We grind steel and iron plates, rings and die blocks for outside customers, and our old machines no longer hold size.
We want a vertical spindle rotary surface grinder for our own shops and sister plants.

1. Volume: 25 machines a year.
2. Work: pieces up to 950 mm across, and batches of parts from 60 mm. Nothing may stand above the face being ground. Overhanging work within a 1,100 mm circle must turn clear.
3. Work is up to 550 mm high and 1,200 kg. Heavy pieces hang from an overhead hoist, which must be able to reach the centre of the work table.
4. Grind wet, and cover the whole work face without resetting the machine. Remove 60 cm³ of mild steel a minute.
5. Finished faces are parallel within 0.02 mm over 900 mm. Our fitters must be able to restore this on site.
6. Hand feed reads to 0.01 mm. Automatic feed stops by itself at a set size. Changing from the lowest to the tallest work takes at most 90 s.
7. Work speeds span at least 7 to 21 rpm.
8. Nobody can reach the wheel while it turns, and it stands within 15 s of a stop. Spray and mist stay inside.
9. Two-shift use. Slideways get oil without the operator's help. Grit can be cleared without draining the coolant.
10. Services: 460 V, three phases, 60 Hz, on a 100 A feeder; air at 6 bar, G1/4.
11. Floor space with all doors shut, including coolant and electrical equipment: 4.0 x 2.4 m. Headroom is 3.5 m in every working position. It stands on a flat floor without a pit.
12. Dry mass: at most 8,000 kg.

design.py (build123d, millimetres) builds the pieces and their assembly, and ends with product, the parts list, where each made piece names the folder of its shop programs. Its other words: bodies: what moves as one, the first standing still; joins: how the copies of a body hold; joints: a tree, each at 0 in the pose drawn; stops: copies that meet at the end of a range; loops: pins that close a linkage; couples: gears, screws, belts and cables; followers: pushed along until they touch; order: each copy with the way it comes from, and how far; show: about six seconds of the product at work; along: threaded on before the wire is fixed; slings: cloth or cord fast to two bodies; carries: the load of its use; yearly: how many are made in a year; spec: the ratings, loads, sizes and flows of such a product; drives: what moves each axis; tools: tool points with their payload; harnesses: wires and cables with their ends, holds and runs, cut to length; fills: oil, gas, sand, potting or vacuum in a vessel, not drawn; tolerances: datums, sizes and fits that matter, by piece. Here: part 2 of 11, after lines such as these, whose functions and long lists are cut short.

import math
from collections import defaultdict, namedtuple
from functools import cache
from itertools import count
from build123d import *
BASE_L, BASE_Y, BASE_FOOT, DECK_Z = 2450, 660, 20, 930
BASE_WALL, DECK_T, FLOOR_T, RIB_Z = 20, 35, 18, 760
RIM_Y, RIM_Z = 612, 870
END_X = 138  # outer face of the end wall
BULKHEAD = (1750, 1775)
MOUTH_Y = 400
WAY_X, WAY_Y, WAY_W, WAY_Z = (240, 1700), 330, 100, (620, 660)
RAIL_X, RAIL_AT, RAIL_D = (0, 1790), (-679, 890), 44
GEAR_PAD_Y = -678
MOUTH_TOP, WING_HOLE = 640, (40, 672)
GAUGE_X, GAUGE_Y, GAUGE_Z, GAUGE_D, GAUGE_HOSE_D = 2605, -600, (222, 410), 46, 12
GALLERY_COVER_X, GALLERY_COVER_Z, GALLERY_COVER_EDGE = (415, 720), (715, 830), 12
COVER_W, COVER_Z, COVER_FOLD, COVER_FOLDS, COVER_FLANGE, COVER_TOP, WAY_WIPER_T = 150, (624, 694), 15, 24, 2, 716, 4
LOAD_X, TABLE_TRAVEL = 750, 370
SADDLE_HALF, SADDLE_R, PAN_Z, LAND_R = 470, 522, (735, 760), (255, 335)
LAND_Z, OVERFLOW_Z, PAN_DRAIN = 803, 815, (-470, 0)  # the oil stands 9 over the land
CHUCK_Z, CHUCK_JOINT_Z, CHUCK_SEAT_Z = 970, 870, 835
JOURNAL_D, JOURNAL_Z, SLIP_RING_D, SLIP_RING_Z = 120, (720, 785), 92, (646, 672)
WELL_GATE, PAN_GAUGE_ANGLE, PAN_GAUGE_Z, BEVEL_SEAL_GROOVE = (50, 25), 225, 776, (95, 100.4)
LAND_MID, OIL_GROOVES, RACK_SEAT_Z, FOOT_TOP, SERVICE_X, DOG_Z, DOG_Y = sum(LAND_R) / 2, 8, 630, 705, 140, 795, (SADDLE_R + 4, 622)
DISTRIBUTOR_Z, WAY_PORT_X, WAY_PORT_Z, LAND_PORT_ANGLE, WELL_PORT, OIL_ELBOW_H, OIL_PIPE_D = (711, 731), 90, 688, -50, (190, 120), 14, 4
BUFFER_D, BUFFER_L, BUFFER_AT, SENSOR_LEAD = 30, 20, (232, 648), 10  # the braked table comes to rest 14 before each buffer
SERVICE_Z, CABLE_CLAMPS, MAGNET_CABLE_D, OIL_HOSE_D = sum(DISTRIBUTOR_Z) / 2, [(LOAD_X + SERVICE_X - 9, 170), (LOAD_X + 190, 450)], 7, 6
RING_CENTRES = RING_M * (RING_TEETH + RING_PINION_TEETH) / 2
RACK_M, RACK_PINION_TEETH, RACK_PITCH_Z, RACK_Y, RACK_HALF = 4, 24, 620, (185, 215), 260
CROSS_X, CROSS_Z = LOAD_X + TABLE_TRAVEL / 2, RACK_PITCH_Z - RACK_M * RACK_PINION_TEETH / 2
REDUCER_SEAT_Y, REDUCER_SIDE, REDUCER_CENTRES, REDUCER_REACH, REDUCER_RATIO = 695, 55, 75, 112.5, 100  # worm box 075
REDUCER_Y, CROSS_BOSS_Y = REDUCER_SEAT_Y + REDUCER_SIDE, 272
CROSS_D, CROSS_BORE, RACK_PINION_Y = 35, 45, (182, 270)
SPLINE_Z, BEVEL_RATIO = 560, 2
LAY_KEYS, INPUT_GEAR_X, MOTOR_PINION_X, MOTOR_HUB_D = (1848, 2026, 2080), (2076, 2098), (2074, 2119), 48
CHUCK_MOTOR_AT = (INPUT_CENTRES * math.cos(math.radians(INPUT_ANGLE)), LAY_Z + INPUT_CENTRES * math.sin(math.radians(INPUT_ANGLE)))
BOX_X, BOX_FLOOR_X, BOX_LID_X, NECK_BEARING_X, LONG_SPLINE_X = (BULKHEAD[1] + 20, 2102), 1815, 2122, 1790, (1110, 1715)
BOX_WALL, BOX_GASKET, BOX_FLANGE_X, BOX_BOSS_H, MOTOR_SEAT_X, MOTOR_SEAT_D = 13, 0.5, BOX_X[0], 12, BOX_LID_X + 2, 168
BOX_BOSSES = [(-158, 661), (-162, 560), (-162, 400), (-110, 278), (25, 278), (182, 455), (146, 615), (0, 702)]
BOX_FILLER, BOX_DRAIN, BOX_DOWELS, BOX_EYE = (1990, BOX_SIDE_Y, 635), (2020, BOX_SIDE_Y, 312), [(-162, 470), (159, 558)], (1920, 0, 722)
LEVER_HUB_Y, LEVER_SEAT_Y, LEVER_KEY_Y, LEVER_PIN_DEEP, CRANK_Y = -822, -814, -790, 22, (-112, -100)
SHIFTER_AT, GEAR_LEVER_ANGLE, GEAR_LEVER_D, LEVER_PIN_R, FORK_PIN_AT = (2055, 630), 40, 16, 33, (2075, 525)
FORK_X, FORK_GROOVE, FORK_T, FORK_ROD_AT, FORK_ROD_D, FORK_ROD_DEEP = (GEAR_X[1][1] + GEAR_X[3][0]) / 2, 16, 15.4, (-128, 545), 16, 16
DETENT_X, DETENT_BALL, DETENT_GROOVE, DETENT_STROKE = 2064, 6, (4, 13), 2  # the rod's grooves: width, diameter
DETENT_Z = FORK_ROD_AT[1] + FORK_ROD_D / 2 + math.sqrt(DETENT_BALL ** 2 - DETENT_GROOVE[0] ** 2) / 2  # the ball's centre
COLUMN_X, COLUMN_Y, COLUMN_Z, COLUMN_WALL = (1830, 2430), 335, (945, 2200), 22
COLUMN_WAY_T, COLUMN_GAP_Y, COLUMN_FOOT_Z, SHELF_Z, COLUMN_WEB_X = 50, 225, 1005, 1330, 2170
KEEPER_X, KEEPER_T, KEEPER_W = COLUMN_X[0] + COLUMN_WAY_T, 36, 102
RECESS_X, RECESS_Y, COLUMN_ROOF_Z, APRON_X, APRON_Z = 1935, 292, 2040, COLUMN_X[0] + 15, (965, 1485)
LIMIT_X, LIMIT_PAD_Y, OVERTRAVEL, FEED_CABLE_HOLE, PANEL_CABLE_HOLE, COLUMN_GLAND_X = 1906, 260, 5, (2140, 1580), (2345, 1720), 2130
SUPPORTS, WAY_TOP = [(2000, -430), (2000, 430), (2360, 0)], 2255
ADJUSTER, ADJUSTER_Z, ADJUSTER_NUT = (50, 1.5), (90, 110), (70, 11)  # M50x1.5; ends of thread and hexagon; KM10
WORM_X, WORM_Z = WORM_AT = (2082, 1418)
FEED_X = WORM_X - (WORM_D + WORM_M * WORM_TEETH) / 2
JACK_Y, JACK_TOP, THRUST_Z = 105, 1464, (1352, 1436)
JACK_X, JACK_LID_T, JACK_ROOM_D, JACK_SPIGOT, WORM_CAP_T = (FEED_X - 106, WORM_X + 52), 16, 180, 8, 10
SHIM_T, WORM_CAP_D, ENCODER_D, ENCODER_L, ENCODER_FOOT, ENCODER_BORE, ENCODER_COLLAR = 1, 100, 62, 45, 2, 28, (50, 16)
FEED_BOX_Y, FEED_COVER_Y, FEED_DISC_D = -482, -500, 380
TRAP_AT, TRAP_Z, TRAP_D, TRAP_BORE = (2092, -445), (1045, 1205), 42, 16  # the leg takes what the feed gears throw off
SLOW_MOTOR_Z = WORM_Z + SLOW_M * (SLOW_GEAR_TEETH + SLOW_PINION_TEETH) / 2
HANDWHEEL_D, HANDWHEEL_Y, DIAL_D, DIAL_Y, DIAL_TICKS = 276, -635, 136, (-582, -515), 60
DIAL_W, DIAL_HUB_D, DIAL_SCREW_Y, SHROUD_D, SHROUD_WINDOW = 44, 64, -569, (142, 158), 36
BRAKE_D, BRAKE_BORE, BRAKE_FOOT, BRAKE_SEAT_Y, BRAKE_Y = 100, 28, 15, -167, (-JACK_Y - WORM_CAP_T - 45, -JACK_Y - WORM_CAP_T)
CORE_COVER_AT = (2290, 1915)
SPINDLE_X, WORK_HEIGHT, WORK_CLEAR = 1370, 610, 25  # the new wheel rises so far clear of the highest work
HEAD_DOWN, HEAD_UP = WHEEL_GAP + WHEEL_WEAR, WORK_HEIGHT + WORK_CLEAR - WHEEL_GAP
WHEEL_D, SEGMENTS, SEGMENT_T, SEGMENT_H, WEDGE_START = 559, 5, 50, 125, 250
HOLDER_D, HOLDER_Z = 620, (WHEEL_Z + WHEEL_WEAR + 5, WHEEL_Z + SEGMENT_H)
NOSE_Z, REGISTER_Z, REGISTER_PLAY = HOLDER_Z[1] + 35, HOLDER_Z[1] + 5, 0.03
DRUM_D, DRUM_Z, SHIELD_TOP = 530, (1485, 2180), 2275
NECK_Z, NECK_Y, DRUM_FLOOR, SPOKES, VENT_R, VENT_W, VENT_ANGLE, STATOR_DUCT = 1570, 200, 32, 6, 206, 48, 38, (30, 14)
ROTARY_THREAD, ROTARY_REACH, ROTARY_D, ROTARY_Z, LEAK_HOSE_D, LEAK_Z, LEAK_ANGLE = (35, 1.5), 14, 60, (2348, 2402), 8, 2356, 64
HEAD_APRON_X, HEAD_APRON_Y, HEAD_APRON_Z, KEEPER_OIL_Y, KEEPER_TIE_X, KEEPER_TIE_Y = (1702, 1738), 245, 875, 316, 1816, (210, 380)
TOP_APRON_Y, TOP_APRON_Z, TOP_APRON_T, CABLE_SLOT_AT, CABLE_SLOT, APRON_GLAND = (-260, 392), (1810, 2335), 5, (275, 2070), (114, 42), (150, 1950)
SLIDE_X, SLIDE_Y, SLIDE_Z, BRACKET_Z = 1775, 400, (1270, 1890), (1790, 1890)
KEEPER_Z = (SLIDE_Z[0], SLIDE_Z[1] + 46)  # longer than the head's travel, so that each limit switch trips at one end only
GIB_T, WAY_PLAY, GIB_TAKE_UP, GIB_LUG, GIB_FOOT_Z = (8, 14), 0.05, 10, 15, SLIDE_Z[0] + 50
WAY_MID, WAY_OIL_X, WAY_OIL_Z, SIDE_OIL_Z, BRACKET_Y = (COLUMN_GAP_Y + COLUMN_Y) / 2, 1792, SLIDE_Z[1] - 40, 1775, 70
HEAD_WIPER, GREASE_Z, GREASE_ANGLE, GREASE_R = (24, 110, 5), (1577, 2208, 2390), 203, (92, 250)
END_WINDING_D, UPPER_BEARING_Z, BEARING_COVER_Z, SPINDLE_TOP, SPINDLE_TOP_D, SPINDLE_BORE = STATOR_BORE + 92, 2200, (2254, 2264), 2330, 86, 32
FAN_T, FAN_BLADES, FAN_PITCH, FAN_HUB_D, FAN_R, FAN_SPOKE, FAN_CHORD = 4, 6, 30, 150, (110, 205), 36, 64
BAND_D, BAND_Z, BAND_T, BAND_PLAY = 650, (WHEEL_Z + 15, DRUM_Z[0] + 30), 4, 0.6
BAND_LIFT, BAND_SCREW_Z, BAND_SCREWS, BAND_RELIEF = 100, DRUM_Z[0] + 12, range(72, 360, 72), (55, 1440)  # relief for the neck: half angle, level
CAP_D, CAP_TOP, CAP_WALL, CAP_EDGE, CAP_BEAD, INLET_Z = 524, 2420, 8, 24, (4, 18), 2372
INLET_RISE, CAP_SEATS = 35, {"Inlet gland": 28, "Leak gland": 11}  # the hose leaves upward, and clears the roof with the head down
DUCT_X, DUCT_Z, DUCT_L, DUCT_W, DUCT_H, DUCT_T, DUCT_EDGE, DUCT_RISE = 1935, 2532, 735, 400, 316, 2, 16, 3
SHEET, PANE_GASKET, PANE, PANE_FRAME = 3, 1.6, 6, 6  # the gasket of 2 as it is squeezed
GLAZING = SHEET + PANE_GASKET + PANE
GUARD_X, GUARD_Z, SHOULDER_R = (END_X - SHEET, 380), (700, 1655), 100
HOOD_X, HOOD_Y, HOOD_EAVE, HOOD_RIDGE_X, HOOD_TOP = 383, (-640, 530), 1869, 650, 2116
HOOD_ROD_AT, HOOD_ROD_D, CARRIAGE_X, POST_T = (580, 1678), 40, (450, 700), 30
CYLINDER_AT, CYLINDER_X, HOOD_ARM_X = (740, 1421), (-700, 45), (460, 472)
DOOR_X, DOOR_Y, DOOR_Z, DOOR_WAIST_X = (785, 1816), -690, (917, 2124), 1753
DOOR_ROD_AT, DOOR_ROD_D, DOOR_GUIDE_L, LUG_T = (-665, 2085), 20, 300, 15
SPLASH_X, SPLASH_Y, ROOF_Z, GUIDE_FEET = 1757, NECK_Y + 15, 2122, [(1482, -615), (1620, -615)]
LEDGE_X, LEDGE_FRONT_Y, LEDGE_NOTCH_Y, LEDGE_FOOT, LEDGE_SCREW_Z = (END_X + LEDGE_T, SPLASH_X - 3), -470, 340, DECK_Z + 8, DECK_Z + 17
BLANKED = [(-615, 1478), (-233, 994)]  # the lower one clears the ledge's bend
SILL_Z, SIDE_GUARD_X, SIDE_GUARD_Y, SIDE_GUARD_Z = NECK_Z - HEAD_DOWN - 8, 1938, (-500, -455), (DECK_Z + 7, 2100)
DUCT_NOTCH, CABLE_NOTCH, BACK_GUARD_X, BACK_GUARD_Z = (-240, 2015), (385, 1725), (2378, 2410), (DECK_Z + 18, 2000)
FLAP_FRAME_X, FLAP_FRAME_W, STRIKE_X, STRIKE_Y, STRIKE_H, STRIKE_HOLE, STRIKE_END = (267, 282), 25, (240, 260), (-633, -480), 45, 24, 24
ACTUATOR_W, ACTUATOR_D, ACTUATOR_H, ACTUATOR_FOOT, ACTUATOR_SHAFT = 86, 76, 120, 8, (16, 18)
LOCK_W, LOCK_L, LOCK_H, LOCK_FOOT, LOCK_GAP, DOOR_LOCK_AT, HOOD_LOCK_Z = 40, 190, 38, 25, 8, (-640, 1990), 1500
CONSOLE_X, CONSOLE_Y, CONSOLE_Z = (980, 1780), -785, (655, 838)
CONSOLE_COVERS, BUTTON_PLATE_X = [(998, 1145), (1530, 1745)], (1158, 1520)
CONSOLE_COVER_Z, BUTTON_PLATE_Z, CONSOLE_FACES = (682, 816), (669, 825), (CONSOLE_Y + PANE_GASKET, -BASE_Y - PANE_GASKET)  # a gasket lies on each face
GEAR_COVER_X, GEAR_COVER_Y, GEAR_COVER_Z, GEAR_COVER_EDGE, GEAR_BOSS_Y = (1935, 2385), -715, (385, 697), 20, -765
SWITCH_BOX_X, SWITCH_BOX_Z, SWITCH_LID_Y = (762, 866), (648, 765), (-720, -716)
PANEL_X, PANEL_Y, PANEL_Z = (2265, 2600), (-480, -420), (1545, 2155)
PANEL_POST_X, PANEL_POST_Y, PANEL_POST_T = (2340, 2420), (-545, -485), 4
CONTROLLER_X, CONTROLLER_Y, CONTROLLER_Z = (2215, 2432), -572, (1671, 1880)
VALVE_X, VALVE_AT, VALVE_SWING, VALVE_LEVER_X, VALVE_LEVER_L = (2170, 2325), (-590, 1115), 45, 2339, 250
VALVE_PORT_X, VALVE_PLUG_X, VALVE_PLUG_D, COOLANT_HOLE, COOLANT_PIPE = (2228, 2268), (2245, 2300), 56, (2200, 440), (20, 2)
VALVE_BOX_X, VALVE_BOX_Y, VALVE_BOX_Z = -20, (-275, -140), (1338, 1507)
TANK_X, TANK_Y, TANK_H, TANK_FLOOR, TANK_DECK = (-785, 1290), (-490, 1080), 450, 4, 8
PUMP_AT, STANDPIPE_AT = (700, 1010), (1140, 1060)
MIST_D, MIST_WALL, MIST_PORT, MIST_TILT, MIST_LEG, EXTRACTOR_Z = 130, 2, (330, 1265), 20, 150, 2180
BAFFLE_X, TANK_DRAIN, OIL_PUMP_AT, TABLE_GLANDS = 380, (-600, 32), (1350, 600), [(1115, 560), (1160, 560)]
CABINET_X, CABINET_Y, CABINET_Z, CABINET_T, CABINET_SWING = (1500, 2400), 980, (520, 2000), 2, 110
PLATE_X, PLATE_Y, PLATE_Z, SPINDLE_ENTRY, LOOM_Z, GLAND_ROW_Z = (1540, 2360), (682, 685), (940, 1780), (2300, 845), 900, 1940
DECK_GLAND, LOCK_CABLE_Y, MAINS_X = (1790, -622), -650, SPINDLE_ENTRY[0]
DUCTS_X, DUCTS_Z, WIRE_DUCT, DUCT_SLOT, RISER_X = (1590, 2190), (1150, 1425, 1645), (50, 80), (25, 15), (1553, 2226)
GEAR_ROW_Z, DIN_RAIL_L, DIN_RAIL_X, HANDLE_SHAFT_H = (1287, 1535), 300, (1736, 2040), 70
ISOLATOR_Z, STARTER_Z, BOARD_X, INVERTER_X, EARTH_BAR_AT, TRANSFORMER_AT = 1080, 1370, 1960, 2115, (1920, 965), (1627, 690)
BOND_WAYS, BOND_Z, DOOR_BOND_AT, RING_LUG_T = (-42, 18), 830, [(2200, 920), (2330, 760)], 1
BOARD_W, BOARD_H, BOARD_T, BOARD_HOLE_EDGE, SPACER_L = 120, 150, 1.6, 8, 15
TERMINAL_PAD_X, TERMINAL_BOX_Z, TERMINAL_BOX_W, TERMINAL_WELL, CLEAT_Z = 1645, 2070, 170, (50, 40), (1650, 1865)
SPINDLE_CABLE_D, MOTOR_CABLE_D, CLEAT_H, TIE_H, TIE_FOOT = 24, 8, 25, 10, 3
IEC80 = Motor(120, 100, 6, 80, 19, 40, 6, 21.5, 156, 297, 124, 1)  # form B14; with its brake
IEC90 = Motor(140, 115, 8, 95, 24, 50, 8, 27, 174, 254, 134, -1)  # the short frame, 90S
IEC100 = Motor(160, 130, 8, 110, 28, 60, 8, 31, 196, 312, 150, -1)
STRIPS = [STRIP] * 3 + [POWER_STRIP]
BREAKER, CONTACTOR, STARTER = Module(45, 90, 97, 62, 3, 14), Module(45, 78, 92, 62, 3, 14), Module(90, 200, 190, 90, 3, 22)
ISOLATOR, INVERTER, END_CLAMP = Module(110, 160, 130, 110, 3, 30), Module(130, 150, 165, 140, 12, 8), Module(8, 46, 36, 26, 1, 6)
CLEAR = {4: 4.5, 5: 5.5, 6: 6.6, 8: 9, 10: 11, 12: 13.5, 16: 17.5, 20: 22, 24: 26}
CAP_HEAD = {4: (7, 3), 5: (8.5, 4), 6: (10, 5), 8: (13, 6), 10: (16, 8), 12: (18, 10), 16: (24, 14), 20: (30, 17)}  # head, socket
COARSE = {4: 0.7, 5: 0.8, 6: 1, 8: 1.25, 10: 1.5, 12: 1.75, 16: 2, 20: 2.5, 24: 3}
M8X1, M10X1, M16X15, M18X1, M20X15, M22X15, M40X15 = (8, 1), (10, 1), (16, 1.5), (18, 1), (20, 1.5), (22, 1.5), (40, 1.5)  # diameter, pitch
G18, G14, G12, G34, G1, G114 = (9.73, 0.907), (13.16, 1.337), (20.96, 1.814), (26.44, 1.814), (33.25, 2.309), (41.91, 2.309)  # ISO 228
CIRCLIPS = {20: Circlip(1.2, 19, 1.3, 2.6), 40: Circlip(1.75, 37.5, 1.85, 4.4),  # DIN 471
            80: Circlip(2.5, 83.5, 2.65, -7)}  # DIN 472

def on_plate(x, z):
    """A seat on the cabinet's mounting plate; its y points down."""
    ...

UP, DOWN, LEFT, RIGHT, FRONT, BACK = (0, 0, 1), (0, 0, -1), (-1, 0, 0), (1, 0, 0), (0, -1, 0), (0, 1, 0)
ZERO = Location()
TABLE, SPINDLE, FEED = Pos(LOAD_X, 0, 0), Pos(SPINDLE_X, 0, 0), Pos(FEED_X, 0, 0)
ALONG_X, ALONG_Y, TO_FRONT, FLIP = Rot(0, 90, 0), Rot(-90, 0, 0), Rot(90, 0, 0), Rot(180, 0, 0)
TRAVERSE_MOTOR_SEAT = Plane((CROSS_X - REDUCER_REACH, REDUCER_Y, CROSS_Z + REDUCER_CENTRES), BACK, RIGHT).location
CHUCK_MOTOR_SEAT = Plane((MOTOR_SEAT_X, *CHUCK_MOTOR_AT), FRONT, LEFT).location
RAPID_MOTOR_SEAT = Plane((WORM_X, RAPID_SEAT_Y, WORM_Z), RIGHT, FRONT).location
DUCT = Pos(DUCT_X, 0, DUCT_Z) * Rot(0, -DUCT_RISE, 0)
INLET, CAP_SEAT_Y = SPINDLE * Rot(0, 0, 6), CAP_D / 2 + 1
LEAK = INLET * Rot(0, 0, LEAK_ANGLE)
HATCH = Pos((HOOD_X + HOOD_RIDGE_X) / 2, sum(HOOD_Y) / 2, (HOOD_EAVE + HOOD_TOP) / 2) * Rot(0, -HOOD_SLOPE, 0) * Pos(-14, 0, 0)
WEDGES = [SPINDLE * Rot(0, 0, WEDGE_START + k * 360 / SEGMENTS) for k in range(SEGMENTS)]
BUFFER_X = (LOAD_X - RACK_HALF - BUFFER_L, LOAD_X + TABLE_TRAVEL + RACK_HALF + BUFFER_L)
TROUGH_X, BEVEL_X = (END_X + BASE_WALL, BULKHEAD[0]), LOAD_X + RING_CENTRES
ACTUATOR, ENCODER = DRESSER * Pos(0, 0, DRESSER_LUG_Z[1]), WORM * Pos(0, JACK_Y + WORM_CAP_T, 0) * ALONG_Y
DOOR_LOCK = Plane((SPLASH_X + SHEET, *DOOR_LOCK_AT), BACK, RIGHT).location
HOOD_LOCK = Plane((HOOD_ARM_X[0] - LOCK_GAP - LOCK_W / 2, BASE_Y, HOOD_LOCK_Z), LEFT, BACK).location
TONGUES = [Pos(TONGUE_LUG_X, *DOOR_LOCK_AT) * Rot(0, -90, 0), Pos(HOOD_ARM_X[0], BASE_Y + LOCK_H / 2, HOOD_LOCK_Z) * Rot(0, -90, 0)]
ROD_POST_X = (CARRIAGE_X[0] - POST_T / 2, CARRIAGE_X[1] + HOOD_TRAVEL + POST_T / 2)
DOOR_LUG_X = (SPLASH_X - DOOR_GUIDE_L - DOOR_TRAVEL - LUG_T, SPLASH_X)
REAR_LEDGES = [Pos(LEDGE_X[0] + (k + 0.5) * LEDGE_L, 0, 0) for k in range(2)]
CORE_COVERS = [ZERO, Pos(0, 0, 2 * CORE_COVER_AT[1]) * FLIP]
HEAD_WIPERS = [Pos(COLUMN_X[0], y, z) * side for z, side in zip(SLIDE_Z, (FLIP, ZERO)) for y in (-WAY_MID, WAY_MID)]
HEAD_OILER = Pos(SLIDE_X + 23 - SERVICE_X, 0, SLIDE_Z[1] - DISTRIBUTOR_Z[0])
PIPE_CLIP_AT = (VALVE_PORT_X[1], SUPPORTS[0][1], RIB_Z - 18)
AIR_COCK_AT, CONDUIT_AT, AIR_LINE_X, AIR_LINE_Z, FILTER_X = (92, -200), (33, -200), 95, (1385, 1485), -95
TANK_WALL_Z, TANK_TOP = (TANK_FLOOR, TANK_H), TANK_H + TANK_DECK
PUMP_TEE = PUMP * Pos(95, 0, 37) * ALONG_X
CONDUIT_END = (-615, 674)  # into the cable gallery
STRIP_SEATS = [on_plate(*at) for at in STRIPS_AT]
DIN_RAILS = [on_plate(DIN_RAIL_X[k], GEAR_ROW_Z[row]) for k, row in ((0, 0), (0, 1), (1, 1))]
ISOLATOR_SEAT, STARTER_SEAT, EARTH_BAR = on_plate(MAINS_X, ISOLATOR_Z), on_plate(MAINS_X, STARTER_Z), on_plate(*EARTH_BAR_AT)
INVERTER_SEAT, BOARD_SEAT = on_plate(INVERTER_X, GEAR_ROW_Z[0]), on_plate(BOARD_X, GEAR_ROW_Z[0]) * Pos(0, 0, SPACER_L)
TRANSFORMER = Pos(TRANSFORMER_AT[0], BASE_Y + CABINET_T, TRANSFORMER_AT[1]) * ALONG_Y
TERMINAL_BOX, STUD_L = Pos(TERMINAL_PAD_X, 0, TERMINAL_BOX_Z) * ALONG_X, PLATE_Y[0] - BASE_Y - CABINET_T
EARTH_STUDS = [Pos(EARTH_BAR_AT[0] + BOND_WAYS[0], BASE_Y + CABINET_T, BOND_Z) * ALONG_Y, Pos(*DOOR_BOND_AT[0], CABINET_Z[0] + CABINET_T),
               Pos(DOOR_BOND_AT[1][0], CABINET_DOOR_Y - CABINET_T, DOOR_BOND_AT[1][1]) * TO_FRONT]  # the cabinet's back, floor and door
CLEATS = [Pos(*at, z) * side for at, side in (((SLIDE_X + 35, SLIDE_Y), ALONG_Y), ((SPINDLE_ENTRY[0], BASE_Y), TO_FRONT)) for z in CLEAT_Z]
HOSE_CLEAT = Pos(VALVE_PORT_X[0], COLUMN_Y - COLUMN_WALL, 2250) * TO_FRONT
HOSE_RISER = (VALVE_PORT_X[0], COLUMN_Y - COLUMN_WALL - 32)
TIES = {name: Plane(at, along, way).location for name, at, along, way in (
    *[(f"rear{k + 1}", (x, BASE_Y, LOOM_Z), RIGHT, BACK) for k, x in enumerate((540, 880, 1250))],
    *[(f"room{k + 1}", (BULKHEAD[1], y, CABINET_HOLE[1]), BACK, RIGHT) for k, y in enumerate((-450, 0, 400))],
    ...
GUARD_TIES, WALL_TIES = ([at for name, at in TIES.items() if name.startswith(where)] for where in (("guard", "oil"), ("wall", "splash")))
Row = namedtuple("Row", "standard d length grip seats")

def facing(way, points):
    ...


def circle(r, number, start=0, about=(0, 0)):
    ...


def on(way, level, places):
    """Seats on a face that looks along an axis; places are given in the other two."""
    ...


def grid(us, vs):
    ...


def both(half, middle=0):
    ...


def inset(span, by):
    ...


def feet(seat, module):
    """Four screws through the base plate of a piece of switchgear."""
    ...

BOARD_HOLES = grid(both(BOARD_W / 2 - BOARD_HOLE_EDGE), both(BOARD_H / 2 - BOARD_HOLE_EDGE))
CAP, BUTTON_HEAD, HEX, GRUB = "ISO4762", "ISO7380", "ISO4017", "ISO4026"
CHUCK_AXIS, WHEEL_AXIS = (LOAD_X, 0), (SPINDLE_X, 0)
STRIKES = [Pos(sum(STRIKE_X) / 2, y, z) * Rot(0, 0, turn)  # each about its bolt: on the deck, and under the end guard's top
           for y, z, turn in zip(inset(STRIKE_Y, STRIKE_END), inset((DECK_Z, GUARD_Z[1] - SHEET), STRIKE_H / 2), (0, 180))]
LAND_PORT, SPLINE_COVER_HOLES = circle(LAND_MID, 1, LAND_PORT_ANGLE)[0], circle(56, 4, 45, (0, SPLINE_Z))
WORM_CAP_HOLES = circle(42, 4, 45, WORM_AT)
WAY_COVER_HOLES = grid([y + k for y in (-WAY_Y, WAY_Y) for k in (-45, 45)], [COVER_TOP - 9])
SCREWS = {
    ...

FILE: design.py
    "Grating screw": Row(HEX, 8, 16, SHEET, on(LEFT, END_X - SHEET, grid((-MOUTH_Y - 22, MOUTH_Y + 22), (480, MOUTH_TOP)))),
    "Way cover screw": Row(BUTTON_HEAD, 6, 12, COVER_FLANGE, [s for way, x in zip((RIGHT, LEFT), inset(TROUGH_X, COVER_FLANGE)) for s in on(way, x, WAY_COVER_HOLES)]),
    "Way wiper screw": Row(BUTTON_HEAD, 6, 16, COVER_FLANGE + WAY_WIPER_T, [
        s for way in (LEFT, RIGHT) for s in on(way, LOAD_X + way[0] * (SADDLE_HALF + WAY_WIPER_T + COVER_FLANGE), WAY_COVER_HOLES)]),
    "Spline tube screw": Row(BUTTON_HEAD, 6, 12, SHEET, on(LEFT, BEVEL_X - 70 - SHEET, SPLINE_COVER_HOLES)),
    "Spline boot screw": Row(BUTTON_HEAD, 6, 12, COVER_FLANGE, on(RIGHT, BEVEL_X + 70 + COVER_FLANGE, SPLINE_COVER_HOLES) + on(LEFT, TROUGH_X[1] - COVER_FLANGE, SPLINE_COVER_HOLES)),
    "Distributor screw": Row(CAP, 6, 35, 20, on(DOWN, DISTRIBUTOR_Z[0], grid([LOAD_X + SERVICE_X - 10], (-20, 20)))),
    "Cable clamp screw": Row(CAP, 6, 35, 24, on(DOWN, PAN_Z[0] - 24, CABLE_CLAMPS)),
    "Oil pump screw": Row(BUTTON_HEAD, 6, 16, 4, on(BACK, BASE_Y + 4, grid([OIL_PUMP_AT[0] + x for x in (-111, 111)], [OIL_PUMP_AT[1] + 162]))),
    "Rail screw": Row(CAP, 10, 60, BASE_Y - RIM_Y, on(BACK, -RIM_Y, grid((70, 500, 880, 1260, 1620), RAIL_AT[1:]))),
    "Reducer screw": Row(CAP, 8, 80, 70, on(FRONT, REDUCER_SEAT_Y - 70, circle(57.5, 4, 45, (CROSS_X, CROSS_Z)))),
    "Traverse motor screw": Row(HEX, 6, 20, 10, [TRAVERSE_MOTOR_SEAT * Pos(*p, 10) for p in circle(IEC80.circle / 2, 4, 45)]),
    "Rack screw": Row(CAP, 10, 45, 30, on(FRONT, RACK_Y[0], grid([LOAD_X + x for x in (-230, -140, 140, 230)], [647]))),
    "Bevel box screw": Row(CAP, 10, 35, 20, on(DOWN, PAN_Z[0] - 20, grid([LOAD_X + RING_CENTRES + x for x in (-40, 40)], (-95, 95)))),
    "Brush cover screw": Row(HEX, 6, 20, 8, on(DOWN, JOURNAL_Z[0] - 8, circle(98, 4, 45, CHUCK_AXIS))),
    "Chuck screw": Row(CAP, 10, 35, 19, on(DOWN, CHUCK_JOINT_Z - 19, circle(520, 18, 0, CHUCK_AXIS) + circle(50, 6, 0, CHUCK_AXIS))),
    "Ring gear screw": Row(CAP, 10, 60, 41, on(DOWN, CHUCK_SEAT_Z - 38, circle(367, 12, 0, CHUCK_AXIS))),
    "Journal screw": Row(CAP, 10, 35, 9, on(DOWN, CHUCK_SEAT_Z - 9, circle(82, 6, 0, CHUCK_AXIS))),
    "Gear case screw": Row(CAP, 12, 35, BOX_FLANGE_X - BULKHEAD[1], on(RIGHT, BOX_FLANGE_X, grid((-180, 180), (SPLINE_Z - 40, SPLINE_Z + 40)))),
    "Gear lid screw": Row(CAP, 8, 45, 20, on(RIGHT, BOX_LID_X, BOX_BOSSES)),
    "Chuck motor screw": Row(CAP, 8, 25, 10, [CHUCK_MOTOR_SEAT * Pos(*p, 10) for p in circle(IEC100.circle / 2, 4, 45)]),
    "Gear cover screw": Row(CAP, 10, 45, 30, on(FRONT, GEAR_PAD_Y - 30, [
        *grid((*inset(GEAR_COVER_X, GEAR_COVER_EDGE), sum(GEAR_COVER_X) / 2), inset(GEAR_COVER_Z, GEAR_COVER_EDGE)),
        *grid(inset(GEAR_COVER_X, GEAR_COVER_EDGE), [sum(GEAR_COVER_Z) / 2])])),
    "Lever screw": Row(HEX, 8, 16, 2, on(FRONT, LEVER_SEAT_Y - 2, [SHIFTER_AT])),
    "Cross shaft screw": Row(CAP, 12, 35, 6, on(FRONT, RACK_PINION_Y[0] - 5, [(CROSS_X, CROSS_Z)]) + on(BACK, REDUCER_Y + 65, [(CROSS_X, CROSS_Z)])),
    "Motor pinion screw": Row(GRUB, 8, 10, -1, on(FRONT, CHUCK_MOTOR_AT[0] - IEC100.shaft / 2 - 10, [(MOTOR_PINION_X[1] - 9, CHUCK_MOTOR_AT[1])])),
    "End cover screw": Row(HEX, 8, 16, SHEET, on(RIGHT, BASE_L + SHEET, grid((-250, 250), (240, 500, 760)))),
    "Gallery cover screw": Row(BUTTON_HEAD, 6, 12, SHEET, on(FRONT, -BASE_Y - SHEET, grid(
        inset(GALLERY_COVER_X, GALLERY_COVER_EDGE), inset(GALLERY_COVER_Z, GALLERY_COVER_EDGE)))),
    "Column bolt": Row(HEX, 24, 150, ADJUSTER_Z[1], on(UP, DECK_Z + ADJUSTER_Z[1], SUPPORTS)),
    "Column cover screw": Row(HEX, 8, 16, SHEET, on(RIGHT, COLUMN_X[1] + SHEET, grid((-140, 140), (1030, 1320)))),
    "Core cover screw": Row(BUTTON_HEAD, 6, 16, 5, [side * seat for side in CORE_COVERS for seat in on(FRONT, -COLUMN_Y - 5, circle(68, 3, 90, CORE_COVER_AT))]),
    "Apron screw": Row(HEX, 8, 16, SHEET, on(LEFT, APRON_X - SHEET, grid(both(170), (1000, 1290)))),
    "Jack screw": Row(CAP, 12, 170, 150, on(UP, SHELF_Z + 150, grid((FEED_X - 88, FEED_X + 54), (-88, 88)))),
    "Worm cap screw": Row(CAP, 6, 35, SHIM_T + WORM_CAP_T + ENCODER_FOOT, on(BACK, JACK_Y + WORM_CAP_T + ENCODER_FOOT, WORM_CAP_HOLES)),
    "Brake screw": Row(CAP, 6, 35, WORM_CAP_T + BRAKE_FOOT, on(FRONT, BRAKE_Y[1] - BRAKE_FOOT, WORM_CAP_HOLES)),
    "Dial screw": Row(GRUB, 8, 10, -12, on(UP, WORM_Z + DIAL_HUB_D / 2 - 12, [(WORM_X, DIAL_SCREW_Y)])),
    "Encoder screw": Row(GRUB, 8, 10, -1, on(UP, WORM_Z + ENCODER_BORE / 2 + 10, [(WORM_X, JACK_Y + WORM_CAP_T + ENCODER_L + ENCODER_COLLAR[1] / 2)])),
    "Rapid motor screw": Row(CAP, 8, 45, 37, [RAPID_MOTOR_SEAT * Pos(*p, 37) for p in circle(IEC90.circle / 2, 4, 45)]),
    "Head wiper screw": Row(BUTTON_HEAD, 6, 16, HEAD_WIPER[2], [at * Pos(-14, y, HEAD_WIPER[2]) for at in HEAD_WIPERS for y in both(35)]),
    "Head oiler screw": Row(CAP, 6, 35, 20, [HEAD_OILER * Pos(SERVICE_X - 10, y, DISTRIBUTOR_Z[1]) for y in both(20)]),
    "Feed box screw": Row(CAP, 10, 35, 12, on(FRONT, -COLUMN_Y - 12, grid((2000, 2215), (1260, 1600)))),
    "Slow motor screw": Row(HEX, 6, 20, 12, on(FRONT, -COLUMN_Y - 12, circle(28, 4, 45, (WORM_X, SLOW_MOTOR_Z)))),
    "Feed cover screw": Row(CAP, 8, 25, 9, on(FRONT, FEED_BOX_Y - 9, [(1966, 1222), (2281, 1192), (2283, 1480), (2236, 1641), (1966, 1639)])),
    "Handwheel screw": Row(CAP, 8, 25, 5, on(FRONT, HANDWHEEL_Y, [WORM_AT])),
    "Keeper screw": Row(CAP, 16, 60, KEEPER_T, on(RIGHT, KEEPER_X + WAY_PLAY + KEEPER_T, grid((-376, 376), [sum(KEEPER_Z) / 2 + k * 125 for k in range(-2, 3)]))),
    "Gib screw": Row(CAP, 10, 45, GIB_TAKE_UP + GIB_LUG, on(UP, SLIDE_Z[1] + GIB_TAKE_UP + GIB_LUG, [(1855, -372)])),
    "Bearing cap screw": Row(CAP, 10, 45, 23, on(DOWN, DRUM_Z[0] - 23, circle(155, 8, 0, WHEEL_AXIS))),
    "Shield screw": Row(CAP, 10, 45, 30, on(UP, DRUM_Z[1] + 30, circle(252, 8, 7.5, WHEEL_AXIS))),
    "Bearing cover screw": Row(CAP, 8, 25, 10, on(UP, BEARING_COVER_Z[1], circle(93, 4, 45, WHEEL_AXIS))),
    "Fan screw": Row(BUTTON_HEAD, 6, 16, FAN_T, on(UP, SPINDLE_TOP + FAN_T, circle(30, 4, 45, WHEEL_AXIS))),
    "Grease plug": Row(GRUB, 8, 10, -1, [SPINDLE * Rot(0, 0, GREASE_ANGLE) * Pos(DRUM_D / 2 - 1, 0, GREASE_Z[1]) * ALONG_X]),
    "Nose screw": Row(CAP, 16, 60, 35, on(DOWN, HOLDER_Z[1], circle(100, 8, 0, WHEEL_AXIS))),
    "Holder screw": Row(CAP, 12, 35, 16, on(UP, REGISTER_Z + 16, circle(295, 10, WEDGE_START + 18, WHEEL_AXIS))),
    "Wedge screw": Row(CAP, 20, 50, 15, [at * Pos(289, 0, HOLDER_Z[0] + z) * ALONG_X for at in WEDGES for z in (26, 74)]),
    "Band screw": Row(CAP, 10, 35, BAND_T, [SPINDLE * Rot(0, 0, a) * Pos(BAND_D / 2 + BAND_T, 0, BAND_SCREW_Z) * ALONG_X for a in BAND_SCREWS]),
    "Head apron screw": Row(HEX, 8, 16, SHEET, on(DOWN, NECK_Z - SHEET, grid([HEAD_APRON_X[0] + 14], (-140, 0, 140)))),
    "Top apron screw": Row(BUTTON_HEAD, 6, 16, TOP_APRON_T, on(LEFT, SLIDE_X - TOP_APRON_T, grid((-235, 235, 365), (1822, 1862)))),
    "Air cap screw": Row(CAP, 10, 35, 20, on(UP, SHIELD_TOP + 20, circle(246, 3, 0, WHEEL_AXIS))),
    "Duct screw": Row(BUTTON_HEAD, 6, 12, DUCT_T, [DUCT * Rot(a, 0, 0) * Pos(14, y, DUCT_H / 2) for a in (0, 180) for y in (-150, -50, 50, 150)]),
    "Actuator screw": Row(HEX, 6, 20, ACTUATOR_FOOT, [ACTUATOR * Pos(*at, ACTUATOR_FOOT) for at in circle(48, 4, 45)]),
    "Hood rod screw": Row(GRUB, 8, 10, 0, on(UP, HOOD_ROD_AT[1] + HOOD_ROD_D / 2 + 10, grid(ROD_POST_X, HOOD_ROD_AT[:1]))),
    "Door rod screw": Row(GRUB, 8, 10, 2, on(DOWN, DOOR_ROD_AT[1] - DOOR_ROD_D / 2 - 10, grid([x + LUG_T / 2 for x in DOOR_LUG_X], DOOR_ROD_AT[:1]))),
    "Lock screw": Row(CAP, 6, 35, LOCK_FOOT + SHEET, [at * Pos(*p, LOCK_FOOT) for at in (DOOR_LOCK, HOOD_LOCK) for p in ((-12, -32), (12, -32), (12, -150))]),
    "Tongue screw": Row(BUTTON_HEAD, 5, 10, 3, [at * Pos(x, 0, 3) for at in TONGUES for x in (-17, 17)]),
    "End guard screw": Row(HEX, 8, 16, SHEET, on(LEFT, GUARD_X[0], grid(range(-550, 551, 220), (735, 905)))),
    "Blanking screw": Row(BUTTON_HEAD, 6, 12, SHEET, on(LEFT, GUARD_X[0], BLANKED)),  # shut two spare fixings
    "Guard foot screw": Row(HEX, 8, 16, SHEET, on(UP, DECK_Z + SHEET, grid(range(430, 1700, 310), [634]) + grid([1782], (-595, -440, 440, 595)))),
    "Ledge screw": Row(BUTTON_HEAD, 6, 12, SHEET, [at * seat for at in REAR_LEDGES for seat in on(BACK, BASE_Y, grid((-280, 130), [LEDGE_SCREW_Z]))]),
    "Roof screw": Row(BUTTON_HEAD, 6, 12, 2 * SHEET, on(UP, ROOF_Z + SHEET, grid((960, 1300, 1660), [634]) + grid([1735], (-575, -545, 440, 570)))),
    "Side guard screw": Row(BUTTON_HEAD, 6, 12, 2 * SHEET, on(LEFT, SPLASH_X, grid([SIDE_GUARD_Y[0] + 18], (*inset(SIDE_GUARD_Z, 50), *inset(SIDE_GUARD_Z, 404))))),
    "Back guard screw": Row(HEX, 8, 16, SHEET, on(BACK, COLUMN_Y + SHEET, grid([BACK_GUARD_X[1] - 12], (*inset(BACK_GUARD_Z, 90), sum(BACK_GUARD_Z) / 2)))),
    "Strike screw": Row(CAP, 10, 60, STRIKE_H, [STRIKES[0] * Pos(0, y, STRIKE_H / 2) for y in (32, 105)]),
    "Rod post screw": Row(HEX, 8, 16, SHEET, on(BACK, BASE_Y, grid(ROD_POST_X, (1610, 1638)))),
    "Carriage screw": Row(HEX, 8, 16, SHEET, on(FRONT, HOOD_Y[1] - SHEET, grid(inset(CARRIAGE_X, 40), (1660, 1696)))),
    "Cylinder bracket screw": Row(BUTTON_HEAD, 6, 12, SHEET, on(FRONT, BASE_Y - SHEET, grid((175, 225), (1375, 1505)))),
    "Hood window screw": Row(BUTTON_HEAD, 6, 16, GLAZING, on(FRONT, HOOD_Y[0], [
        (458, 1483), (458, 1675), (458, 1867), (582, 1988), (746, 1988), (746, 1867), (746, 1675), (746, 1483), (602, 1483)])),
    "Hatch screw": Row(BUTTON_HEAD, 6, 12, 2 * SHEET, [HATCH * Pos(x, y, SHEET) for x, y in grid((-130, 130), (-340, 0, 340))]),
    "Door window screw": Row(BUTTON_HEAD, 6, 16, GLAZING, on(FRONT, DOOR_Y, grid(range(1166, 1617, 150), (1285, 1843)) + grid((1144, 1674), range(1344, 1786, 147)))),
    "Wiper screw": Row(BUTTON_HEAD, 6, 12, SHEET + 4, on(LEFT, DOOR_X[0], grid([-671], range(953, 2086, 283)))),
    "Door guide screw": Row(HEX, 8, 16, SHEET, on(RIGHT, SPLASH_X + SHEET, grid((-632, -610), DOOR_ROD_AT[1:])) + on(UP, ROOF_Z + SHEET, GUIDE_FEET)),
    "Console screw": Row(CAP, 8, 25, 8 + PANE_GASKET, on(FRONT, CONSOLE_FACES[1] - 8, grid((1070, 1640), (720, 775)))),
    "Console plate screw": Row(BUTTON_HEAD, 6, 12, SHEET + PANE_GASKET, on(FRONT, CONSOLE_Y - SHEET, grid(
        [x for span in CONSOLE_COVERS for x in inset(span, 10)], (692, 806)) + grid(inset(BUTTON_PLATE_X, 9), (678, 816)))),
    "Switch box screw": Row(BUTTON_HEAD, 6, 16, 5, on(FRONT, -BASE_Y - 5, grid([sum(SWITCH_BOX_X) / 2], inset(SWITCH_BOX_Z, 25)))),
    "Switch lid screw": Row(BUTTON_HEAD, 6, 12, 4, on(FRONT, SWITCH_LID_Y[0], grid(inset(SWITCH_BOX_X, 10), inset(SWITCH_BOX_Z, 10)))),
    "Panel post screw": Row(CAP, 10, 35, 10, on(UP, DECK_Z + 10, grid((2310, 2400), (-570, -460)))),
    "Controller screw": Row(BUTTON_HEAD, 6, 12, SHEET, on(BACK, PANEL_Y[0] + SHEET, grid((2305, 2415), inset(CONTROLLER_Z, 20)))),
    "Panel back screw": Row(BUTTON_HEAD, 6, 12, 2 + SHEET, on(BACK, PANEL_Y[1] + 2, grid(inset(PANEL_X, 16), (1580, 1850, 2120)))),
    "Valve screw": Row(CAP, 8, 25, PANEL_POST_T, on(BACK, PANEL_POST_Y[0] + PANEL_POST_T, grid([2356], (VALVE_AT[1] - 22, VALVE_AT[1] + 22)))),
    "Valve box screw": Row(BUTTON_HEAD, 6, 16, SHEET, on(RIGHT, END_X, grid(inset(VALVE_BOX_Y, 20), inset(VALVE_BOX_Z, 20)))),
    "Tank screw": Row(HEX, 8, 16, SHEET, on(LEFT, END_X - SHEET, grid((-445, 445), [425]))),
    "Pump screw": Row(HEX, 6, 20, 10, on(UP, TANK_TOP + 10, circle(80, 4, 45, PUMP_AT))),
    "Standpipe screw": Row(HEX, 8, 16, 8, on(UP, TANK_TOP + 8, circle(95, 4, 45, STANDPIPE_AT)) + on(DOWN, EXTRACTOR_Z - 178, circle(95, 4, 45, STANDPIPE_AT))),
    "Cabinet screw": Row(CAP, 12, 35, CABINET_T + 5, on(BACK, BASE_Y + CABINET_T + 5, grid((1830, 2340), (580, 860)) + [(1570, 900)])),
    "Plate screw": Row(HEX, 8, 16, SHEET, on(BACK, PLATE_Y[1], grid(inset(PLATE_X, 20), inset(PLATE_Z, 20)))),
    "Strip screw": Row(BUTTON_HEAD, 5, 10, 1, [at * Pos(x, 0, 1) for at, size in zip(STRIP_SEATS, STRIPS) for x in both(round(size.ways * size.pitch / 2) + 14)]),
    "DIN rail screw": Row(BUTTON_HEAD, 5, 10, 1, [at * Pos(x, 0, 1) for at in DIN_RAILS for x in both(DIN_RAIL_L / 2 - 25)]),
    "Wire duct screw": Row(BUTTON_HEAD, 5, 10, 2, [on_plate(x, z) * Pos(0, 0, 2) for z in DUCTS_Z for x in inset(DUCTS_X, 100)]),
    "Isolator screw": Row(BUTTON_HEAD, 6, 12, 4, feet(ISOLATOR_SEAT, ISOLATOR)),
    "Starter screw": Row(BUTTON_HEAD, 6, 12, 4, feet(STARTER_SEAT, STARTER)),
    "Inverter screw": Row(BUTTON_HEAD, 6, 12, 4, feet(INVERTER_SEAT, INVERTER)),
    "Earth stud screw": Row(HEX, 8, 16, RING_LUG_T, [stud * Pos(0, 0, STUD_L + RING_LUG_T) for stud in EARTH_STUDS]),
    "Frame earth screw": Row(HEX, 8, 16, CABINET_T + RING_LUG_T, on(BACK, BASE_Y + CABINET_T + RING_LUG_T, [(EARTH_BAR_AT[0] + BOND_WAYS[1], BOND_Z)])),
    "Earth bar screw": Row(HEX, 6, 20, 12, [EARTH_BAR * Pos(x, 0, 12) for x in both(62)]),

    "Board screw": Row(BUTTON_HEAD, 5, 10, BOARD_T, [BOARD_SEAT * Pos(*at, BOARD_T) for at in BOARD_HOLES]),
    "Transformer screw": Row(HEX, 8, 16, SHEET + CABINET_T, [TRANSFORMER * Pos(*at, SHEET) for at in grid(both(78), both(95))]),
    "Terminal box screw": Row(HEX, 6, 20, 8, [TERMINAL_BOX * Pos(*p, 8) for p in grid(both(TERMINAL_BOX_W / 2 - 10), both(70))]),
    "Cleat screw": Row(CAP, 6, 35, 22, [at * Pos(x, 0, 22) for at in CLEATS[:2] for x in both(21)]),
    "Hose cleat screw": Row(CAP, 6, 35, 22, [HOSE_CLEAT * Pos(x, 0, 22) for x in both(21)]),
    "Pipe clip screw": Row(BUTTON_HEAD, 6, 12, 1.5, on(DOWN, RIB_Z - 1.5, [(PIPE_CLIP_AT[0] + 28, PIPE_CLIP_AT[1])])),
    "Cabinet cleat screw": Row(CAP, 6, 35, 22 + CABINET_T, [at * Pos(x, 0, 22) for at in CLEATS[2:] for x in both(21)]),
    "Tie screw": Row(BUTTON_HEAD, 6, 12, TIE_FOOT, [at * Pos(0, 0, TIE_FOOT) for at in TIES.values()]),
}
BEHIND = {name: [seat * Pos(0, 0, -row.grip) for seat in row.seats] for name, row in SCREWS.items()}  # where a nut bears
GUARD_TIE_NUTS, WALL_TIE_NUTS = ([seat * Pos(0, 0, -SHEET) for seat in ties] for ties in (GUARD_TIES, WALL_TIES))
WELD_NUTS = {"Side guard": BEHIND["Side guard screw"], "Control panel": BEHIND["Panel back screw"]}  # where no spanner reaches
SHEET_NUTS = {  # set in thread-locking sealant
    "Roof nut": BEHIND["Roof screw"], "Lock screw nut": BEHIND["Lock screw"], "Tie nut": GUARD_TIE_NUTS + WALL_TIE_NUTS,
    "Hatch nut": BEHIND["Hatch screw"], "Cleat nut": BEHIND["Cabinet cleat screw"], "Blanking nut": BEHIND["Blanking screw"]}

# ---- Ports: each row gives fittings that are screwed in, and their tapped holes
Port = namedtuple("Port", "d pitch length seats")
OIL_ELBOWS = [TABLE * Plane(at, RIGHT, way).location for at, way in (
    ((WAY_PORT_X, 65 - WAY_Y, WAY_PORT_Z), BACK), ((*LAND_PORT, PAN_Z[0]), DOWN), ((*WELL_PORT, PAN_Z[0]), DOWN), ((WAY_PORT_X, RACK_Y[1], WAY_PORT_Z), FRONT))]
PORTS = {
    "Oil elbow": Port(*M8X1, 7, OIL_ELBOWS),  # vee way, land, well round the bush, flat way
    "Pan plug": Port(*G1, 16, on(DOWN, PAN_Z[0], [(LOAD_X + PAN_DRAIN[0], PAN_DRAIN[1])])),
    "Pan oil gauge": Port(*G12, 14, [TABLE * Rot(0, 0, PAN_GAUGE_ANGLE) * Plane((SADDLE_R, 0, PAN_GAUGE_Z), UP, RIGHT).location]),
    "Table sensor": Port(*M18X1, BASE_Y - DOG_Y[1] - 2.5, on(BACK, BASE_Y, grid(inset((LOAD_X, LOAD_X + TABLE_TRAVEL), SENSOR_LEAD), [DOG_Z]))),
    "Table buffer": Port(8, COARSE[8], 10, on(RIGHT, BUFFER_X[0], [BUFFER_AT]) + on(LEFT, BUFFER_X[1], [BUFFER_AT])),
    "Magnet gland": Port(*M16X15, 8, on(FRONT, BASE_Y - BASE_WALL, TABLE_GLANDS[:1])),
    "Magnet socket": Port(*M16X15, 8, on(BACK, BASE_Y, TABLE_GLANDS[:1])),
    "Oil hose gland": Port(*M16X15, 8, on(FRONT, BASE_Y - BASE_WALL, TABLE_GLANDS[1:])),
    "Gear oil filler": Port(*G12, 14, facing(FRONT, [BOX_FILLER])),
    "Gear oil union": Port(*G12, 14, facing(FRONT, [BOX_DRAIN])),
    "Detent plunger": Port(10, COARSE[10], 19, on(UP, DETENT_Z - DETENT_BALL / 2 + DETENT_STROKE + 19, [(DETENT_X, FORK_ROD_AT[0])])),
    "Gear oil gauge": Port(*G12, BASE_WALL, [Plane((BASE_L, GAUGE_Y, BOX_DRAIN[2]), UP, RIGHT).location]),
    "Cylinder fitting": Port(*G18, 6, on(BACK, CYLINDER_AT[0] + 22, grid((CYLINDER_X[1] - 30, CYLINDER_X[1] - 12), CYLINDER_AT[1:]))),
    "Tank plug": Port(*G1, 16, on(BACK, TANK_Y[1] + 22, [TANK_DRAIN])),
    "Trap plug": Port(*G1, 16, on(DOWN, TRAP_Z[0], [TRAP_AT])),
    "Conduit fitting": Port(*M20X15, 10, on(DOWN, VALVE_BOX_Z[0], [CONDUIT_AT]) + on(LEFT, END_X, [CONDUIT_END])),
    "Cable gland": Port(*M16X15, 8, [  # extractor and rapid motor at the cabinet; door lock in the deck
        *on(LEFT, CABINET_X[0], [(800, GLAND_ROW_Z)]), *on(FRONT, BASE_Y, [(1900, GLAND_ROW_Z)]), *on(UP, DECK_Z, [DECK_GLAND])]),
    "Large gland": Port(*M40X15, 10, [  # rear loom, supply, spindle and column loom at the cabinet
        *on(LEFT, CABINET_X[0], [(700, LOOM_Z)]), *on(DOWN, CABINET_Z[0], [SPINDLE_ENTRY]), *on(UP, CABINET_Z[1], [SPINDLE_ENTRY]),
        *on(FRONT, BASE_Y, [(COLUMN_GLAND_X, GLAND_ROW_Z)])]),
    "Box gland": Port(*M40X15, 10, on(BACK, TERMINAL_BOX_W / 2, [(TERMINAL_PAD_X + 70, TERMINAL_BOX_Z)])),
    "Column gland": Port(*M40X15, 10, on(BACK, COLUMN_Y, [(COLUMN_GLAND_X, GLAND_ROW_Z)]) + on(UP, COLUMN_ROOF_Z, [HOSE_RISER])),  # loom, coolant hose
    "Panel gland": Port(*M40X15, 10, on(BACK, PANEL_Y[1] + 2, [PANEL_CABLE_HOLE])),
    "Board spacer": Port(5, COARSE[5], 8, [BOARD_SEAT * Pos(*at, -SPACER_L) for at in BOARD_HOLES]),
    "Head elbow": Port(*M8X1, 7, [Plane(at, toward, way).location for at, toward, way in (  # gib, front way, feed screw, rear way
        ((COLUMN_X[0] + COLUMN_WAY_T / 2, -SLIDE_Y, SIDE_OIL_Z), UP, FRONT), ((WAY_OIL_X, -WAY_MID, SLIDE_Z[1]), BACK, UP),
        ((FEED_X, BRACKET_Y, BRACKET_Z[0] + 14), LEFT, BACK), ((WAY_OIL_X, WAY_MID, SLIDE_Z[1]), FRONT, UP))]),
    "Keeper elbow": Port(*M8X1, 7, [Plane((KEEPER_X + WAY_PLAY + KEEPER_T / 2, side * KEEPER_OIL_Y, KEEPER_Z[1]), (0, side, 0), UP).location for side in (1, -1)]),
    "Head sensor": Port(*M18X1, BASE_Y - DOG_Y[1] - 2.5, [  # one loses sight of its keeper at the top of the travel, the other at the foot
        *on(BACK, -LIMIT_PAD_Y, [(LIMIT_X, KEEPER_Z[0] + HEAD_UP - OVERTRAVEL)]), *on(FRONT, LIMIT_PAD_Y, [(LIMIT_X, KEEPER_Z[1] - HEAD_DOWN + OVERTRAVEL)])]),
    "Dresser gland": Port(*M16X15, 8, on(FRONT, BASE_Y, [(1840, GLAND_ROW_Z)])),
    "Apron gland": Port(*M16X15, 8, on(RIGHT, SLIDE_X, [APRON_GLAND])),
    "Leak gland": Port(*M16X15, 8, [LEAK * Pos(0, CAP_SEAT_Y, LEAK_Z) * ALONG_Y]),
    "Inlet gland": Port(*M40X15, 10, [INLET * Pos(0, CAP_SEAT_Y, CAP_TOP - CAP_EDGE) * Rot(INLET_RISE, 0, 0) * Pos(0, 5, 0) * ALONG_Y]),
    "Grease nipple": Port(*M8X1, 5.5, on(LEFT, JACK_X[0], [(0, WORM_Z)]) + on(FRONT, -DRUM_D / 2, [(SPINDLE_X, GREASE_Z[0])])),
    "Supply tail": Port(*G1, 14, [PUMP_TEE * Pos(0, 0, 76), *on(DOWN, VALVE_AT[1] - 58, [(VALVE_PORT_X[1], VALVE_AT[0])])]),
    "Branch tail": Port(*G34, 12, on(BACK, VALVE_AT[0] + 48, [(VALVE_PORT_X[0], VALVE_AT[1])])),  # to the wheel
}
SMALL_GLANDS = ("Cable gland", "Magnet gland", "Oil hose gland", "Dresser gland", "Apron gland", "Leak gland")
LARGE_GLANDS = ("Large gland", "Panel gland", "Box gland", "Column gland", "Inlet gland")


# ======== Features ========
CUT = Mode.SUBTRACT
LOW = (Align.CENTER, Align.CENTER, Align.MIN)
HIGH = (Align.CENTER, Align.CENTER, Align.MAX)
AXES = {"X": RIGHT, "Y": BACK, "Z": UP}


def across(axis, level):
    """The sketch plane square to an axis. Its coordinates are (y, z), (x, z) or (x, y)."""
    return {"X": Plane.YZ.offset(level), "Y": Plane.XZ.offset(-level), "Z": Plane.XY.offset(level)}[axis]


def blended(points, radii, closed):
    """Lines through the points, with an arc at each corner that has a radius."""
    corners = []
    for k, (p, r) in enumerate(zip(points, radii)):
        if not r:
            corners.append((p, None, p))
            continue
        a, b = (points[k - 1] - p).normalized(), (points[(k + 1) % len(points)] - p).normalized()
        half = math.radians(a.get_angle(b)) / 2
        corners.append((p + a * (r / math.tan(half)), p + (a + b).normalized() * (r / math.sin(half) - r), p + b * (r / math.tan(half))))
    edges = []
    for k, (start, middle, end) in enumerate(corners):
        if middle is not None:
            edges.append(Edge.make_three_point_arc(start, middle, end))
        following = corners[(k + 1) % len(corners)][0]
        if (closed or k < len(corners) - 1) and (following - end).length > 1e-6:
            edges.append(Edge.make_line(end, following))
    return Wire(edges)


def outline(points):
    """A face from corners (u, v) or (u, v, radius)."""
    if sum(a[0] * b[1] - a[1] * b[0] for a, b in zip(points, points[1:] + points[:1])) < 0:
        points = points[::-1]
    return Face(blended([Vector(*p[:2]) for p in points], [p[2] if len(p) > 2 else 0 for p in points], True))


def rect(us, vs, r=0):
    return [(us[0], vs[0], r), (us[1], vs[0], r), (us[1], vs[1], r), (us[0], vs[1], r)]


def mirrored(points):
    """Half an outline, completed across v = 0."""
    return points + [(p[0], -p[1], *p[2:]) for p in points[::-1]]


def folded(points, t):
    """The section of bent sheet: points run along one face, the metal lies to their right; inside radius t unless given."""
    face, other = [], []
    for k, p in enumerate(points):
        here = Vector(*p[:2])
        a = (here - Vector(*points[k - 1][:2])).normalized() if k else None
        b = (Vector(*points[k + 1][:2]) - here).normalized() if k < len(points) - 1 else a
        a = a if k else b
        turn, inside = a.cross(b).Z, p[2] if len(p) > 2 else t
        there = here + Vector(a.Y + b.Y, -a.X - b.X) * (t / (1 + a.dot(b)))
        radii = (0, 0) if abs(turn) < 1e-9 else (inside + t, inside) if turn < 0 else (inside, inside + t)
        face.append((here.X, here.Y, radii[0]))
        other.append((there.X, there.Y, radii[1]))
    return face + other[::-1]


def prism(axis, span, section, mode=Mode.ADD):
    """Extrudes corners, or a sketch, over a span of an axis."""
    section = outline(section) if isinstance(section, list) else section
    extrude(across(axis, min(span)) * section, abs(span[1] - span[0]), dir=AXES[axis], mode=mode)


def block(xs, ys, zs, mode=Mode.ADD):
    with Locations((min(xs), min(ys), min(zs))):
        Box(abs(xs[1] - xs[0]), abs(ys[1] - ys[0]), abs(zs[1] - zs[0]), align=Align.MIN, mode=mode)


def boss(axis, span, d, *places, mode=Mode.ADD):
    """Cylinders along an axis, at the origin or at the places given."""
    plane = across(axis, sum(span) / 2)
    with Locations(*[plane.location * Pos(*p) for p in places or [(0, 0)]]):
        Cylinder(d / 2, abs(span[1] - span[0]), mode=mode)


def bore(axis, span, d, *places):
    boss(axis, span, d, *places, mode=CUT)


def broken(profile, edge):
    """The same corners, with a chamfer on each square outside one that is off the axis."""
    points = [p for k, p in enumerate(profile) if math.dist(p[:2], profile[k - 1][:2]) > 1e-6]
    sense = sum(a[0] * b[1] - a[1] * b[0] for a, b in zip(points, points[1:] + points[:1]))
    corners = []
    for k, p in enumerate(points):
        here = Vector(*p[:2])
        sides = [Vector(*q[:2]) - here for q in (points[k - 1], points[(k + 1) % len(points)])]
        size = min(edge, *[round(side.length / 2, 1) for side in sides])
        if p[0] and len(p) == 2 and size > 0.2 and abs(sides[0].dot(sides[1])) < 1e-6 and sides[1].cross(sides[0]).Z * sense > 0:
            corners += [tuple(here + side.normalized() * size)[:2] for side in sides]
        else:
            corners.append(p)
    return corners


def turned(axis, profile, at=(0, 0), mode=Mode.ADD, edge=0):
    """Revolves corners (radius, place along the axis); edge is the chamfer."""
    origin, along = across(axis, 0).from_local_coords(at), Vector(AXES[axis])
    outward = Vector(UP if axis == "X" else RIGHT)
    revolve(Plane(origin, outward, outward.cross(along)) * outline(broken(profile, edge)), Axis(origin, along), mode=mode)


def ring(axis, span, inner, outer, at=(0, 0), mode=Mode.ADD, edge=0):
    turned(axis, [p[:2] for p in rect((inner / 2, outer / 2), span)], at, mode, edge)


def stepped(axis, start, *steps, hole=0, edge=0):
    """A shaft from its start, in steps of (diameter, end)."""
    profile = [(hole / 2, start)]
    for d, end in steps:
        profile += [(d / 2, profile[-1][1]), (d / 2, end)]
    turned(axis, profile + [(hole / 2, steps[-1][1])], edge=edge)


def circlip_groove(axis, d, face, side, at=(0, 0)):
    """The groove of a circlip that bears on face and lies toward side."""
    clip = CIRCLIPS[d]
    ring(axis, (face, face + side * clip.slot), clip.groove, clip.groove + clip.wide, at, CUT)


def bent(points, r, d, wall=0):
    """Rod or tube through the points, with bends of radius r."""
    path = blended([Vector(p) for p in points], [0] + [r] * (len(points) - 2) + [0], False)
    with BuildSketch(Plane(points[0], z_dir=Vector(points[1]) - Vector(points[0]))) as section:
        Circle(d / 2)
        if wall:
            Circle(d / 2 - wall, mode=CUT)
    sweep(section.sketch, path)


def hexagon(flats):
    return circle(flats / math.sqrt(3), 6)


def grown(points, by):
    """A convex outline, larger all round, with round corners."""
    return Face(outline(points).outer_wire().offset_2d(by))


def clearance(name, place=ZERO, sunk=0):
    """Clearance holes for a row of screws in the piece that stands at place; sunk is the counterbore's depth."""
    row = SCREWS[name]
    with Locations(*[place.inverse() * seat for seat in row.seats]):
        Cylinder(CLEAR[row.d] / 2, row.grip, align=HIGH, mode=CUT)
        if sunk:
            Cylinder(CAP_HEAD[row.d][0] / 2 + 1, sunk, align=LOW, mode=CUT)


def hole_depth(length, pitch):
    """Threads are drilled three pitches deeper than what goes into them."""
    return math.ceil(length + 3 * pitch + 0.2)
